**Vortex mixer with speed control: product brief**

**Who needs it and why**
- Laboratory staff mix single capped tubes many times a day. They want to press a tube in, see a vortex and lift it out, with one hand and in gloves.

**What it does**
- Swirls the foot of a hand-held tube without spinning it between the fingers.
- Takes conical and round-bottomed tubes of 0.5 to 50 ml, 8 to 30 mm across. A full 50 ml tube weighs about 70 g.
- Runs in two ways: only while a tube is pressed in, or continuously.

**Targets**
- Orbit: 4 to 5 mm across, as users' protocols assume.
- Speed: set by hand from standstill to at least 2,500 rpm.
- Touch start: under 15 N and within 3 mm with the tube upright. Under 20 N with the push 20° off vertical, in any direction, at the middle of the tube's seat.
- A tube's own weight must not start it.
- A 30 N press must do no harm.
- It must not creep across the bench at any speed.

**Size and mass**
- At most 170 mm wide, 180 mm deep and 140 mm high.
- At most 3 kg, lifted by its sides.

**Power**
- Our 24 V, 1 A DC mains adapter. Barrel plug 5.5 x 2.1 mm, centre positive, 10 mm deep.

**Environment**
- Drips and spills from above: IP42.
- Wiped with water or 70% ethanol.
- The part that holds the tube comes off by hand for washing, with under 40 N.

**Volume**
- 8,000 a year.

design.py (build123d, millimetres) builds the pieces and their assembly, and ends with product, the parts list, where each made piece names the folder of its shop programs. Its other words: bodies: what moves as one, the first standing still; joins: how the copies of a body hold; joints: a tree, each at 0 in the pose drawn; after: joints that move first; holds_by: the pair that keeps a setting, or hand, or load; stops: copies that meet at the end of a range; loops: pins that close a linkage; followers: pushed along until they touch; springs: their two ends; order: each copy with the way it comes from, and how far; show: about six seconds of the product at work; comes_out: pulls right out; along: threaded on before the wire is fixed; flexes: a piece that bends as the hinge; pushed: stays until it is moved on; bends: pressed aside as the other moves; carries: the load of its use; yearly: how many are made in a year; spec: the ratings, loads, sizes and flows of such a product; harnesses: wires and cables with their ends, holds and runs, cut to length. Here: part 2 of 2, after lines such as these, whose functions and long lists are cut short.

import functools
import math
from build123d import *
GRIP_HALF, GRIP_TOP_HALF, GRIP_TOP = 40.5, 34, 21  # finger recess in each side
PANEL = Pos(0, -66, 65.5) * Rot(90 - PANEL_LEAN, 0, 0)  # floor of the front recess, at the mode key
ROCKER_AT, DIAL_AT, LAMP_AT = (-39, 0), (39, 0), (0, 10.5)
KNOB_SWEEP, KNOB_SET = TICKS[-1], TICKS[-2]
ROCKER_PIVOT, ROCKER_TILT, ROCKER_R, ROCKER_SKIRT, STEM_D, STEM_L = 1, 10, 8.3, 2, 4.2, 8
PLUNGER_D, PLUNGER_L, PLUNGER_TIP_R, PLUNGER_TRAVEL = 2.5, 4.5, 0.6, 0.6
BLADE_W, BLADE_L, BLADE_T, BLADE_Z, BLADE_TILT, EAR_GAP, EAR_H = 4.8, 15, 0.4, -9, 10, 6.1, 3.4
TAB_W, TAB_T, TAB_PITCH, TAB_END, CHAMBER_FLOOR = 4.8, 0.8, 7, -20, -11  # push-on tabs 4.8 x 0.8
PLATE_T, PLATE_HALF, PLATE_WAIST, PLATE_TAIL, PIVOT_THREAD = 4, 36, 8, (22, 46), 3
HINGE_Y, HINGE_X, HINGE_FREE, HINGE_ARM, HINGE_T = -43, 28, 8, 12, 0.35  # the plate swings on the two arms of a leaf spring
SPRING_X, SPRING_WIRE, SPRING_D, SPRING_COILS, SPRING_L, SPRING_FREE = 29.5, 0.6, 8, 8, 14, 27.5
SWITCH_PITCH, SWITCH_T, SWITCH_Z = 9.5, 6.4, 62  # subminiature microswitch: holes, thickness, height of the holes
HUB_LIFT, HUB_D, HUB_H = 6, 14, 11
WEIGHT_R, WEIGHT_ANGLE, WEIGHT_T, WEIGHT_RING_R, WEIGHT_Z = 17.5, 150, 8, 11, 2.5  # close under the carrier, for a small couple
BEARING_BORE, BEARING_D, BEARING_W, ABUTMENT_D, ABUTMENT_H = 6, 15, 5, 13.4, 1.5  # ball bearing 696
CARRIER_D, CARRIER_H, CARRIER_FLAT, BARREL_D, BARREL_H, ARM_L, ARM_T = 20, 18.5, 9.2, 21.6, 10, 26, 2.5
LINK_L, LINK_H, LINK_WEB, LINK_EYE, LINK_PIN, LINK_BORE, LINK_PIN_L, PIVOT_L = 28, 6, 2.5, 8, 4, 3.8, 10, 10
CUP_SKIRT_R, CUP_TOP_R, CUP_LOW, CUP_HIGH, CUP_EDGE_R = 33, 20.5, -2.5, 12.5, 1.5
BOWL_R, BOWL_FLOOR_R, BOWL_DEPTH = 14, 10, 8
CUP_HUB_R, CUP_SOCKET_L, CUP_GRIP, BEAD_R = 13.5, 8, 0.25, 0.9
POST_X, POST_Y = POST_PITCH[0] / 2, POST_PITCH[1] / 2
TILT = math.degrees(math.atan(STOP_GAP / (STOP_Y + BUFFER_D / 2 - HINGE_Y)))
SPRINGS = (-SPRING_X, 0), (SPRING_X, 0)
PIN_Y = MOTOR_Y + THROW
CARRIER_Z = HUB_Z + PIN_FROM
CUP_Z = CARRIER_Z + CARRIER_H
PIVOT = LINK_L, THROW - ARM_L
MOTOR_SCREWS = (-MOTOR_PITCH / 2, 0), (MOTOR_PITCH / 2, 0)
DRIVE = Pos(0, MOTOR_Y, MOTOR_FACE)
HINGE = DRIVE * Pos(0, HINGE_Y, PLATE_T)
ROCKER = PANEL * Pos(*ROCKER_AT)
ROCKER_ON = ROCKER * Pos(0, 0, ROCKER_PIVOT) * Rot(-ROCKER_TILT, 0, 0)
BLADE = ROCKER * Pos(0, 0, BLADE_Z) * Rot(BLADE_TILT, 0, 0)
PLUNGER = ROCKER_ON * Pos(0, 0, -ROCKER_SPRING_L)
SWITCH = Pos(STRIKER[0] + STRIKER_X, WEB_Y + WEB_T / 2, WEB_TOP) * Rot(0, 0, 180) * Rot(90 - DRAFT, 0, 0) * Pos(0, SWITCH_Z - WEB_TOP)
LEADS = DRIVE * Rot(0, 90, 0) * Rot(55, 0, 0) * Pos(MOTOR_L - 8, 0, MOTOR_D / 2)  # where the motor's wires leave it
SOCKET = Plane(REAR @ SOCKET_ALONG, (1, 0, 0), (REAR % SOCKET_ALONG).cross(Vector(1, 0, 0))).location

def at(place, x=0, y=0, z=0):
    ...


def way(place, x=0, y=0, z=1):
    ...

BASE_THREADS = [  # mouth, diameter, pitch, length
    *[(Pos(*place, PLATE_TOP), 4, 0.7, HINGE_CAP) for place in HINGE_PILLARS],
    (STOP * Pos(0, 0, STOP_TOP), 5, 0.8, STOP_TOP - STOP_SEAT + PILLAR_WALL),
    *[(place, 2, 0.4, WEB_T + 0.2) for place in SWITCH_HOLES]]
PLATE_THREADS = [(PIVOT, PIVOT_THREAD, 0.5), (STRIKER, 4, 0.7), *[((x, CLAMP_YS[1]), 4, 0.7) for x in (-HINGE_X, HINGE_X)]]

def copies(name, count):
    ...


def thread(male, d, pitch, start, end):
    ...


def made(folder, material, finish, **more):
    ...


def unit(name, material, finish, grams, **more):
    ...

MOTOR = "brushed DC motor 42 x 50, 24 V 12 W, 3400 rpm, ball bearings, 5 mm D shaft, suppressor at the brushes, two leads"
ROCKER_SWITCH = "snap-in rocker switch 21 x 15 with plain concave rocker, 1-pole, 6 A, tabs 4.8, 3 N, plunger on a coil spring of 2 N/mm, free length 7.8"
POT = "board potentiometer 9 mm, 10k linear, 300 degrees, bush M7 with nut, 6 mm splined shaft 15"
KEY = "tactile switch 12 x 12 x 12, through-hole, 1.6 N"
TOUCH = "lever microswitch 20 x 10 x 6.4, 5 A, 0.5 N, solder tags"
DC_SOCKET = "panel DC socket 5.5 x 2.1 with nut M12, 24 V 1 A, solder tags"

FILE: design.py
LOCKED = {"Hinge screw": 2 * ["Base-1"] + 2 * ["Motor plate-1"], "Stop screw": ["Base-1"], "Switch screw": 2 * ["Base-1"],
          "Motor screw": 2 * ["Motor-1"], "Set screw": ["Counterweight-1"]}  # screws, and what they go into
CLICK_BY = ["Rocker spring-1", ["Rocker plunger-1", "Contact blade-1"]]
CLICK = [[0, 3.6], [9, 2.4], [10, -0.5], [19, -1.4], [20, 0]]  # degrees of the rocker's travel, N at the finger
ABOVE, BELOW, FRONT, BEHIND = [0, 0, 1], [0, 0, -1], way(PANEL), way(PANEL, z=-1)


def put(names, side, travel):
    return {"put": [names] if isinstance(names, str) else names, "from": side, "travel": travel}


product = {
    "name": "Vortex mixer with speed control",
    "yearly": 8000,
    "pieces": {
        "Base": made("base", "zinc", "#7d858a paint", threads=[thread(False, d, pitch, at(p), at(p, z=-length)) for p, d, pitch, length in BASE_THREADS]),
        "Housing": made("housing", "ASA", "#eeeee8 plastic"),
        "Overlay": made("overlay", "PET", "#e6e9e2 plastic", flexible=True),
        "Knob": made("knob", "ABS", "#3f93e6 plastic"),
        "Cup": made("cup", "TPE", "black rubber"),
        "Cup core": made("cup_core", "PP-GF30", "black plastic"),
        "Boot": made("boot", "silicone", "#eeeee8 rubber"),
        "Carrier": made("carrier", "PBT-GF30", "black plastic"),
        "Link": made("link", "TPU", "black rubber"),
        "Eccentric": made("eccentric", "free-cutting steel 11SMnPb30", "blackened steel"),
        "Counterweight": made("counterweight", "sintered steel", "blackened steel", threads=[
            thread(False, 4, 0.7, [0, WEIGHT_RING_R, WEIGHT_T / 2], [0, HUB_D / 2, WEIGHT_T / 2])]),
        "Motor plate": made("motor_plate", "mild steel S235", "zinc steel", threads=[
            thread(False, d, pitch, [*place, PLATE_T], [*place, 0]) for place, d, pitch in PLATE_THREADS]),
        "Hinge spring": made("hinge_spring", "stainless spring steel 301", "stainless steel", flexible=True),
        "Hinge clamp": made("hinge_clamp", "galvanised steel DX51D", "zinc steel"),
        "Buffer": made("buffer", "rubber NBR", "black rubber"),
        "Spring": made("spring", "spring steel", "steel"),
        "Control board": made("control_board", "FR4", "green plastic"),
        "Motor": unit(MOTOR, "steel", "zinc steel", 275, threads=[thread(False, 4, 0.7, [*s, 0], [*s, -6]) for s in MOTOR_SCREWS]),
        "Motor shaft": unit(MOTOR, "steel", "steel", 5.3),
        "Power switch": unit(ROCKER_SWITCH, "pa66", "black plastic", 2.5),
        "Rocker": unit(ROCKER_SWITCH, "pa66", "black plastic", 0.85),
        "Rocker spring": unit(ROCKER_SWITCH, "spring steel", "steel", 0.05),
        "Rocker plunger": unit(ROCKER_SWITCH, "pom", "white plastic", 0.025),
        "Contact blade": unit(ROCKER_SWITCH, "brass, silver-plated", "silver", 0.29),
        "Potentiometer": unit(POT, "zinc steel", "zinc steel", 3.4, threads=[thread(True, 7, 0.75, [0, 0, 10.5], [0, 0, 15])]),
        "Potentiometer shaft": unit(POT, "aluminium", "aluminium", 1.1),
        "Potentiometer nut": unit(POT, "nickel brass", "nickel", 0.7, threads=[thread(False, 7, 0.75, [0, 0, 0], [0, 0, 2])]),
        "Key switch": unit(KEY, "pa6", "black plastic", 0.85),
        "Key button": unit(KEY, "pom", "grey plastic", 0.44),
        "Lamp": unit("LED 4 mm, green, 2.1 V 5 mA, on a spacer", "epoxy", "#6fe01e plastic", 0.3),
        "Touch switch": unit(TOUCH, "pbt", "black plastic", 1.6),
        "Touch lever": unit(TOUCH, "stainless steel 301", "stainless steel", 0.15),
        "DC socket": unit(DC_SOCKET, "pa6, glass-filled", "black plastic", 2.4, threads=[thread(True, 12, 1, [0, 0, -14], [0, 0, 0])]),
        "Socket nut": unit(DC_SOCKET, "brass, nickel-plated", "nickel", 2.1, threads=[thread(False, 12, 1, [0, 0, -4.3], [0, 0, 0])]),
        "Stop washer": unit("large or penny washer ISO7093 M5, 15 x 1, zinc steel", "steel", "zinc steel", 1.2),
        "Pivot screw": unit("shoulder screw 4 x 10, M3, 12.9", "alloy steel 12.9", "blackened steel", 2.1,
                            threads=[thread(True, PIVOT_THREAD, 0.5, [0, 0, -1.5], [0, 0, -7])]),
        "Circlip": unit("shaft circlip DIN 471 6 x 0.7, groove 5.7 x 0.8", "spring steel", "blackened steel", 0.14, flexible=True),
        "Bearing inner ring": {"bought": "BEARING 696"},
        "Bearing outer ring": {"bought": "BEARING 696"},
        "Foot": {"bought": "FOOT 20x8", "finish": "black rubber"},
        "Case screw": {"bought": "TAPPING 3.5x16"},
        "Board screw": {"bought": "TAPPING 2.2x9.5"},
        "Motor screw": {"bought": "ISO7380 M4x8"},
        "Hinge screw": {"bought": "ISO7380 M4x10"},
        "Stop screw": {"bought": "ISO7380 M5x12"},
        "Switch screw": {"bought": "ISO7045 M2x10"},
        "Set screw": {"bought": "ISO4026 M4x12"},
        "Striker screw": {"bought": "ISO4026 M4x12"},
        "Striker nut": {"bought": "ISO4032 M4"},
        "Pivot nut": {"bought": "ISO4032 M3"},
    },
    "bodies": {
        "frame": ["Base-1"],
        "drive": ["Motor plate-1", "Motor-1", "Pivot screw-1", "Pivot nut-1", *copies("Motor screw", 2),
                  "Striker screw-1", "Striker nut-1", "Hinge clamp-2", "Hinge screw-3", "Hinge screw-4"],
        "rotor": ["Motor shaft-1", "Eccentric-1", "Counterweight-1", "Set screw-1", "Circlip-1", *copies("Bearing inner ring", 2)],
        "carrier": ["Carrier-1", *copies("Bearing outer ring", 2)],
        "link": ["Link-1"],
        "cup": ["Cup-1", "Cup core-1"],
        "lever": ["Touch lever-1"],
        "rocker": ["Rocker-1", "Rocker spring-1"],
        "plunger": ["Rocker plunger-1"],
        "blade": ["Contact blade-1"],
        "knob": ["Knob-1", "Potentiometer shaft-1"],
        "key": ["Key button-1"],
    },
    "joins": [
        *[[foot, "Base-1", "glue"] for foot in copies("Foot", 4)],
        ["Overlay-1", "Housing-1", "glue"],
        ["Power switch-1", "Housing-1", "snap"],
        ["Knob-1", "Potentiometer shaft-1", "press"],
        *[[part, "Control board-1", "solder"] for part in ("Potentiometer-1", "Key switch-1", "Lamp-1")],
        ["Boot-1", "Housing-1", "snap"],
        *[[buffer, "Base-1", "press"] for buffer in copies("Buffer", 2)],
        *[[f"{screw}-{n + 1}", part, "glue"] for screw, parts in LOCKED.items() for n, part in enumerate(parts)],  # precoated threadlocker
        *[[outer, "Carrier-1", "press"] for outer in copies("Bearing outer ring", 2)],
        ["Circlip-1", "Eccentric-1", "snap"],
        ["Cup-1", "Cup core-1", "overmould"],
    ],
    "joints": [
        {"name": "press", "type": "hinge", "on": "frame", "moves": "drive", "at": at(HINGE, z=HINGE_T / 2), "axis": [-1, 0, 0], "range": [0, TILT],
         "flexes": "Hinge spring-1"},
        {"name": "motor", "type": "hinge", "on": "drive", "moves": "rotor", "at": at(DRIVE), "axis": ABOVE},
        {"name": "orbit", "type": "hinge", "on": "rotor", "moves": "carrier", "at": [0, PIN_Y, CARRIER_Z + BEARING_W], "axis": ABOVE},
        {"name": "link", "type": "hinge", "on": "drive", "moves": "link", "at": at(DRIVE, *PIVOT, PLATE_T + PIVOT_L / 2), "axis": ABOVE, "range": [0, 9.3]},
        {"name": "cup", "type": "slide", "on": "carrier", "moves": "cup", "at": [0, PIN_Y, CUP_Z], "axis": ABOVE, "range": [0, CUP_SOCKET_L + 2],
         "comes_out": True, "holds_by": ["Cup-1", "Carrier-1"]},
        {"name": "lever", "type": "hinge", "on": "frame", "moves": "lever", "at": at(SWITCH, -8.6, 7.6, SWITCH_T / 2), "axis": way(SWITCH, z=-1), "range": [0, 10.5]},
        {"name": "power", "type": "hinge", "on": "frame", "moves": "rocker", "at": at(ROCKER_ON), "axis": [1, 0, 0], "range": [0, 2 * ROCKER_TILT],
         "holds_by": ["Rocker plunger-1", "Contact blade-1"]},
        {"name": "plunger", "type": "slide", "on": "rocker", "moves": "plunger", "at": at(PLUNGER), "axis": way(PLUNGER), "range": [0, PLUNGER_TRAVEL]},
        {"name": "contact", "type": "hinge", "on": "frame", "moves": "blade", "at": at(BLADE), "axis": [-1, 0, 0], "range": [0, 2 * BLADE_TILT]},
        {"name": "speed", "type": "hinge", "on": "frame", "moves": "knob", "at": at(PANEL, *DIAL_AT), "axis": BEHIND,
         "range": [-KNOB_SET, KNOB_SWEEP - KNOB_SET], "holds_by": ["Potentiometer shaft-1", "Potentiometer-1"]},
        {"name": "mode", "type": "slide", "on": "frame", "moves": "key", "at": at(PANEL), "axis": BEHIND, "range": [0, 0.3]},
    ],
    "stops": [
        {"joint": "press", "at": 0, "between": ["Motor plate-1", "Buffer-2"]},
        {"joint": "press", "at": TILT, "between": ["Motor plate-1", "Buffer-1"]},
        {"joint": "cup", "at": 0, "between": ["Cup core-1", "Carrier-1"]},
        *[{"joint": "power", "at": end, "between": ["Rocker-1", "Power switch-1"]} for end in (0, 2 * ROCKER_TILT)],
        *[{"joint": "contact", "at": end, "between": ["Contact blade-1", "Power switch-1"]} for end in (0, 2 * BLADE_TILT)],
    ],
    "loops": [{"between": ["link", "carrier"], "at": [0, PIN_Y - ARM_L, CARRIER_Z - LINK_PIN_L + LINK_H / 2], "axis": ABOVE}],
    "followers": [{"joint": "lever", "between": ["Touch lever-1", "Striker screw-1"], "toward": -1},
                  {"joint": "contact", "between": ["Contact blade-1", "Rocker-1"], "pushed": True},
                  {"joint": "plunger", "between": ["Rocker plunger-1", "Contact blade-1"], "toward": -1}],
    "bends": [["Boot-1", "Carrier-1"]],
    "springs": [
        *[{"copy": spring, "from": ["frame", at(DRIVE, *g, -SPRING_L)], "to": ["drive", at(DRIVE, *g)]} for spring, g in zip(copies("Spring", 2), SPRINGS)],
        {"copy": "Rocker spring-1", "from": ["plunger", at(PLUNGER)], "to": ["rocker", at(ROCKER_ON)]},
    ],
    "order": [
        {"put": ["Base-1"]},
        put(["Touch switch-1", "Touch lever-1"], way(SWITCH), 15),
        put(copies("Switch screw", 2), way(SWITCH), 15),
        put(["Buffer-1", *copies("Spring", 2)], ABOVE, 20),
        {"group": "drive", "steps": [
            {"put": ["Motor plate-1"]},
            put(["Motor-1", "Motor shaft-1"], BELOW, 25),
            put(copies("Motor screw", 2), ABOVE, 15),
            put("Hinge spring-1", ABOVE, 10),
            put("Hinge clamp-2", ABOVE, 10),
            put(["Hinge screw-3", "Hinge screw-4", "Striker screw-1"], ABOVE, 15),
            put("Link-1", ABOVE, 15),
            put("Pivot screw-1", ABOVE, 25),
            put("Pivot nut-1", BELOW, 10),
            {"group": "head", "steps": [
                {"put": ["Carrier-1"]},
                put(["Bearing inner ring-2", "Bearing outer ring-2"], BELOW, 20),  # pressed on the outer rings only
                put(["Bearing inner ring-1", "Bearing outer ring-1"], BELOW, 20),
                put("Eccentric-1", BELOW, 20),
                put("Circlip-1", ABOVE, 15),
                put("Counterweight-1", BELOW, 15),
                put("Set screw-1", [0, 1, 0], 15)]},  # tightened on the motor's shaft
            put("@head", ABOVE, 20)]},
        put("@drive", ABOVE, 80),
        put(["Hinge clamp-1", "Buffer-2"], ABOVE, 10),
        put("Stop washer-1", ABOVE, 10),
        put(["Hinge screw-1", "Hinge screw-2", "Stop screw-1"], ABOVE, 20),
        put("Striker nut-1", ABOVE, 10),  # with the cup pressed, the striker is turned in until the switch clicks, then 0.6 of a turn more
        {"group": "top", "steps": [
            {"put": ["Housing-1"]},
            {"group": "board", "steps": [
                {"put": ["Control board-1"]},
                put(["Potentiometer-1", "Potentiometer shaft-1"], FRONT, 10),
                put(["Key switch-1", "Key button-1"], FRONT, 10),
                put("Lamp-1", FRONT, 10)]},
            {"put": ["@board"], "path": [[20 * v for v in BEHIND], [0, 0, -70]]},
            put(copies("Board screw", 2), BEHIND, 15),
            put("Potentiometer nut-1", FRONT, 20),
            put("Overlay-1", FRONT, 20),
            put(["Power switch-1", "Rocker-1", "Rocker spring-1", "Rocker plunger-1", "Contact blade-1"], FRONT, 25),
            put("Knob-1", FRONT, 20),
            put("DC socket-1", way(SOCKET), 25),
            put("Socket nut-1", way(SOCKET, z=-1), 20)]},
        put("@top", ABOVE, 100),
        put(copies("Case screw", 4), BELOW, 100),
        put(copies("Foot", 4), BELOW, 10),
        put("Boot-1", ABOVE, 20),
        {"group": "cup", "steps": [{"put": ["Cup core-1"]}, put("Cup-1", ABOVE, 15)]},
        put("@cup", ABOVE, 20),
    ],
    "harnesses": [
        {"name": "Supply", "after": "Socket nut-1",
         "ends": {"socket": {"on": "DC socket-1", "by": "solder", "at": at(SOCKET, 0, -2, -18.5), "out": way(SOCKET, z=-1),
                             "pins": {"centre": at(SOCKET, 0, 0, -18.5), "sleeve": at(SOCKET, 0, -4, -18.5)}},
                  "rocker": {"on": "Power switch-1", "by": "spade 4.8", "at": at(ROCKER, 0, -TAB_PITCH / 2, -16), "out": BEHIND,
                             "pins": {"1": at(ROCKER, 0, 0, -16), "2": at(ROCKER, 0, -TAB_PITCH, -16)}},
                  "board": {"board": "Control board-1", "ref": "J1"}},
         "holds": {"rear": {"tie": "Housing-1", "at": [5.5 - POST_X, POST_Y, 95], "along": ABOVE},
                   "front": {"tie": "Housing-1", "at": [5.5 - POST_X, -POST_Y, 95], "along": BELOW},
                   "fork": {"at": [-44, -33, 75], "along": BELOW}},
         "runs": [["socket", 80, [-38, 36, 58], [-42, 26, 80], "rear", 60, [-47, 0, 102], "front", 28, "fork", 32, "rocker"], ["fork", 70, [-50, -40, 52], [-42, -53, 44], "board"]],
         "wires": [["INLET", "socket.centre", "rocker.1", "AWG22 red", 0.63], ["+24V", "rocker.2", "board.1", "AWG22 red", 0.63],
                   ["GND", "socket.sleeve", "board.2", "AWG22 black", 0.63]]},
        {"name": "Drive", "after": "Striker nut-1",
         "ends": {"motor": {"on": "Motor-1", "by": "lead", "at": at(LEADS), "out": way(LEADS)},
                  "touch": {"on": "Touch switch-1", "by": "solder", "at": at(SWITCH, -3.6, -9.3, 3.2), "out": way(SWITCH, 0, -1, 0),
                            "pins": {"COM": at(SWITCH, -8, -9.3, 3.2), "NO": at(SWITCH, 0.8, -9.3, 3.2)}},
                  "board": {"board": "Control board-1", "ref": "J2"}},
         "holds": {"post": {"tie": "Base-1", "at": [POST_X - 9.7, -POST_Y, 42], "along": ABOVE},
                   "rear": {"tie": "Base-1", "at": [POST_X - 9, POST_Y, 42], "along": BELOW}},
         "runs": [["motor", 55, [32, -20, 30], "post", 145, [48, -4, 66], [62, -8, 72], [61, -34, 62], "board"],  # long enough to lay the housing beside the base
                  ["touch", 63, [32, 48, 44], [42, 32, 54], "rear", 68, [43, 0, 30], "post"]],
         "wires": [["VM", "board.1", "motor.1", "AWG22 red", 0.6], ["MOTOR", "board.2", "motor.2", "AWG22 black", 0.6],
                   ["TOUCH", "board.3", "touch.NO", "AWG24 white", 0.01], ["GND", "board.4", "touch.COM", "AWG24 blue", 0.01]]},
    ],
    # The microcontroller's program, which holds the dial's speed by the motor's back-EMF and limits its current, is left out
    "show": [
        {"move": {"power": 20, "speed": -KNOB_SET}, "seconds": 0.6},
        {"move": {"power": 0}, "seconds": 0.3},
        {"light": True, "seconds": 0.3},
        {"move": {"speed": 0}, "seconds": 1},
        {"move": {"press": TILT}, "seconds": 0.4},
        {"move": {"motor": 3600}, "seconds": 3, "steady": True},
        {"move": {"press": 0}, "seconds": 0.4},
    ],
    "carries": [{"on": ["Cup-1"], "newtons": 30}],
    "spec": {
        "size": [150, 165, 130], "grams": 2700, "volts": 24, "watts": 15, "ip": 42, "rpm": 3000, "range_c": [5, 40],
        "mates": [], "wetted": [], "meets": ["water", "ethanol"],
        "work": [{"drive": "press", "by": "hand", "out": "lever", "travel": 9, "newtons": 8}],
        "acts": [
            {"act": "lift", "mate": "bench", "from": 0, "to": 50, "grip": "Base-1", "at": [68, 0, GRIP_TOP], "by": ["weight"],
             "curve": [[0, 26], [50, 26]], "source": "worked"},
            {"act": "pull cup off", "joint": "cup", "from": 0, "to": 10, "grip": "Cup-1", "at": [30, PIN_Y, CUP_Z - 1], "hold": "Housing-1",
             "by": [["Cup-1", "Carrier-1"]], "curve": [[0, 0], [0.8, 24], [2, 28], [4, 17], [7.5, 2], [10, 0.2]], "source": "worked"},
            {"act": "fit cup", "joint": "cup", "from": 10, "to": 0, "grip": "Cup-1", "at": [0, PIN_Y, CUP_Z + CUP_HIGH - BOWL_DEPTH], "hold": "Base-1",
             "by": [["Cup-1", "Carrier-1"]], "curve": [[10, 0], [7.5, 2], [4, 19], [2, 29], [0.5, 24], [0, 30]], "source": "worked"},
            {"act": "plug in", "mate": "barrel plug 5.5 x 2.1", "from": 0, "to": 10, "grip": "DC socket-1", "at": at(SOCKET, z=2), "hold": "Housing-1",
             "by": ["contact spring of the bought socket"], "curve": [[0, 0], [3, 2], [5, 10], [10, 8]], "source": "usual for such sockets"},
            {"act": "switch on", "joint": "power", "from": 20, "to": 0, "grip": "Rocker-1", "at": at(ROCKER, 0, 6, 3), "hold": "Base-1",
             "by": CLICK_BY, "curve": [[2 * ROCKER_TILT - angle, force] for angle, force in CLICK], "source": "worked"},
            {"act": "key press", "joint": "mode", "from": 0, "to": 0.3, "grip": "Key button-1", "at": at(PANEL), "hold": "Base-1",
             # the finger presses the overlay, which flexes 0.3 before it meets the button
             "by": ["dome of the bought switch", "membrane of the overlay"], "curve": [[0, 2.4], [0.2, 5.6], [0.25, 5.2], [0.3, 6]], "source": "worked"},
            {"act": "set speed", "joint": "speed", "from": -KNOB_SET, "to": KNOB_SWEEP - KNOB_SET, "grip": "Knob-1", "at": at(PANEL, *DIAL_AT, 8), "hold": "Base-1",
             "by": ["wiper and grease of the bought potentiometer"], "curve": [[-KNOB_SET, 12], [-230, 10], [KNOB_SWEEP - KNOB_SET, 10]], "source": "usual for such potentiometers"},
            {"act": "press tube into cup", "joint": "press", "from": 0, "to": TILT, "grip": "Cup-1", "at": [0, PIN_Y, CUP_Z + CUP_HIGH - BOWL_DEPTH], "hold": "Base-1",
             "by": [*copies("Spring", 2), "Hinge spring-1"], "curve": [[0, 4.3], [TILT, 7.6]], "source": "worked"},  # 5.5 to 10 N straight down
            {"act": "switch off", "joint": "power", "from": 0, "to": 20, "grip": "Rocker-1", "at": at(ROCKER, 0, -6, 4), "hold": "Base-1",
             "by": CLICK_BY, "curve": CLICK, "source": "worked"},
        ]},
}
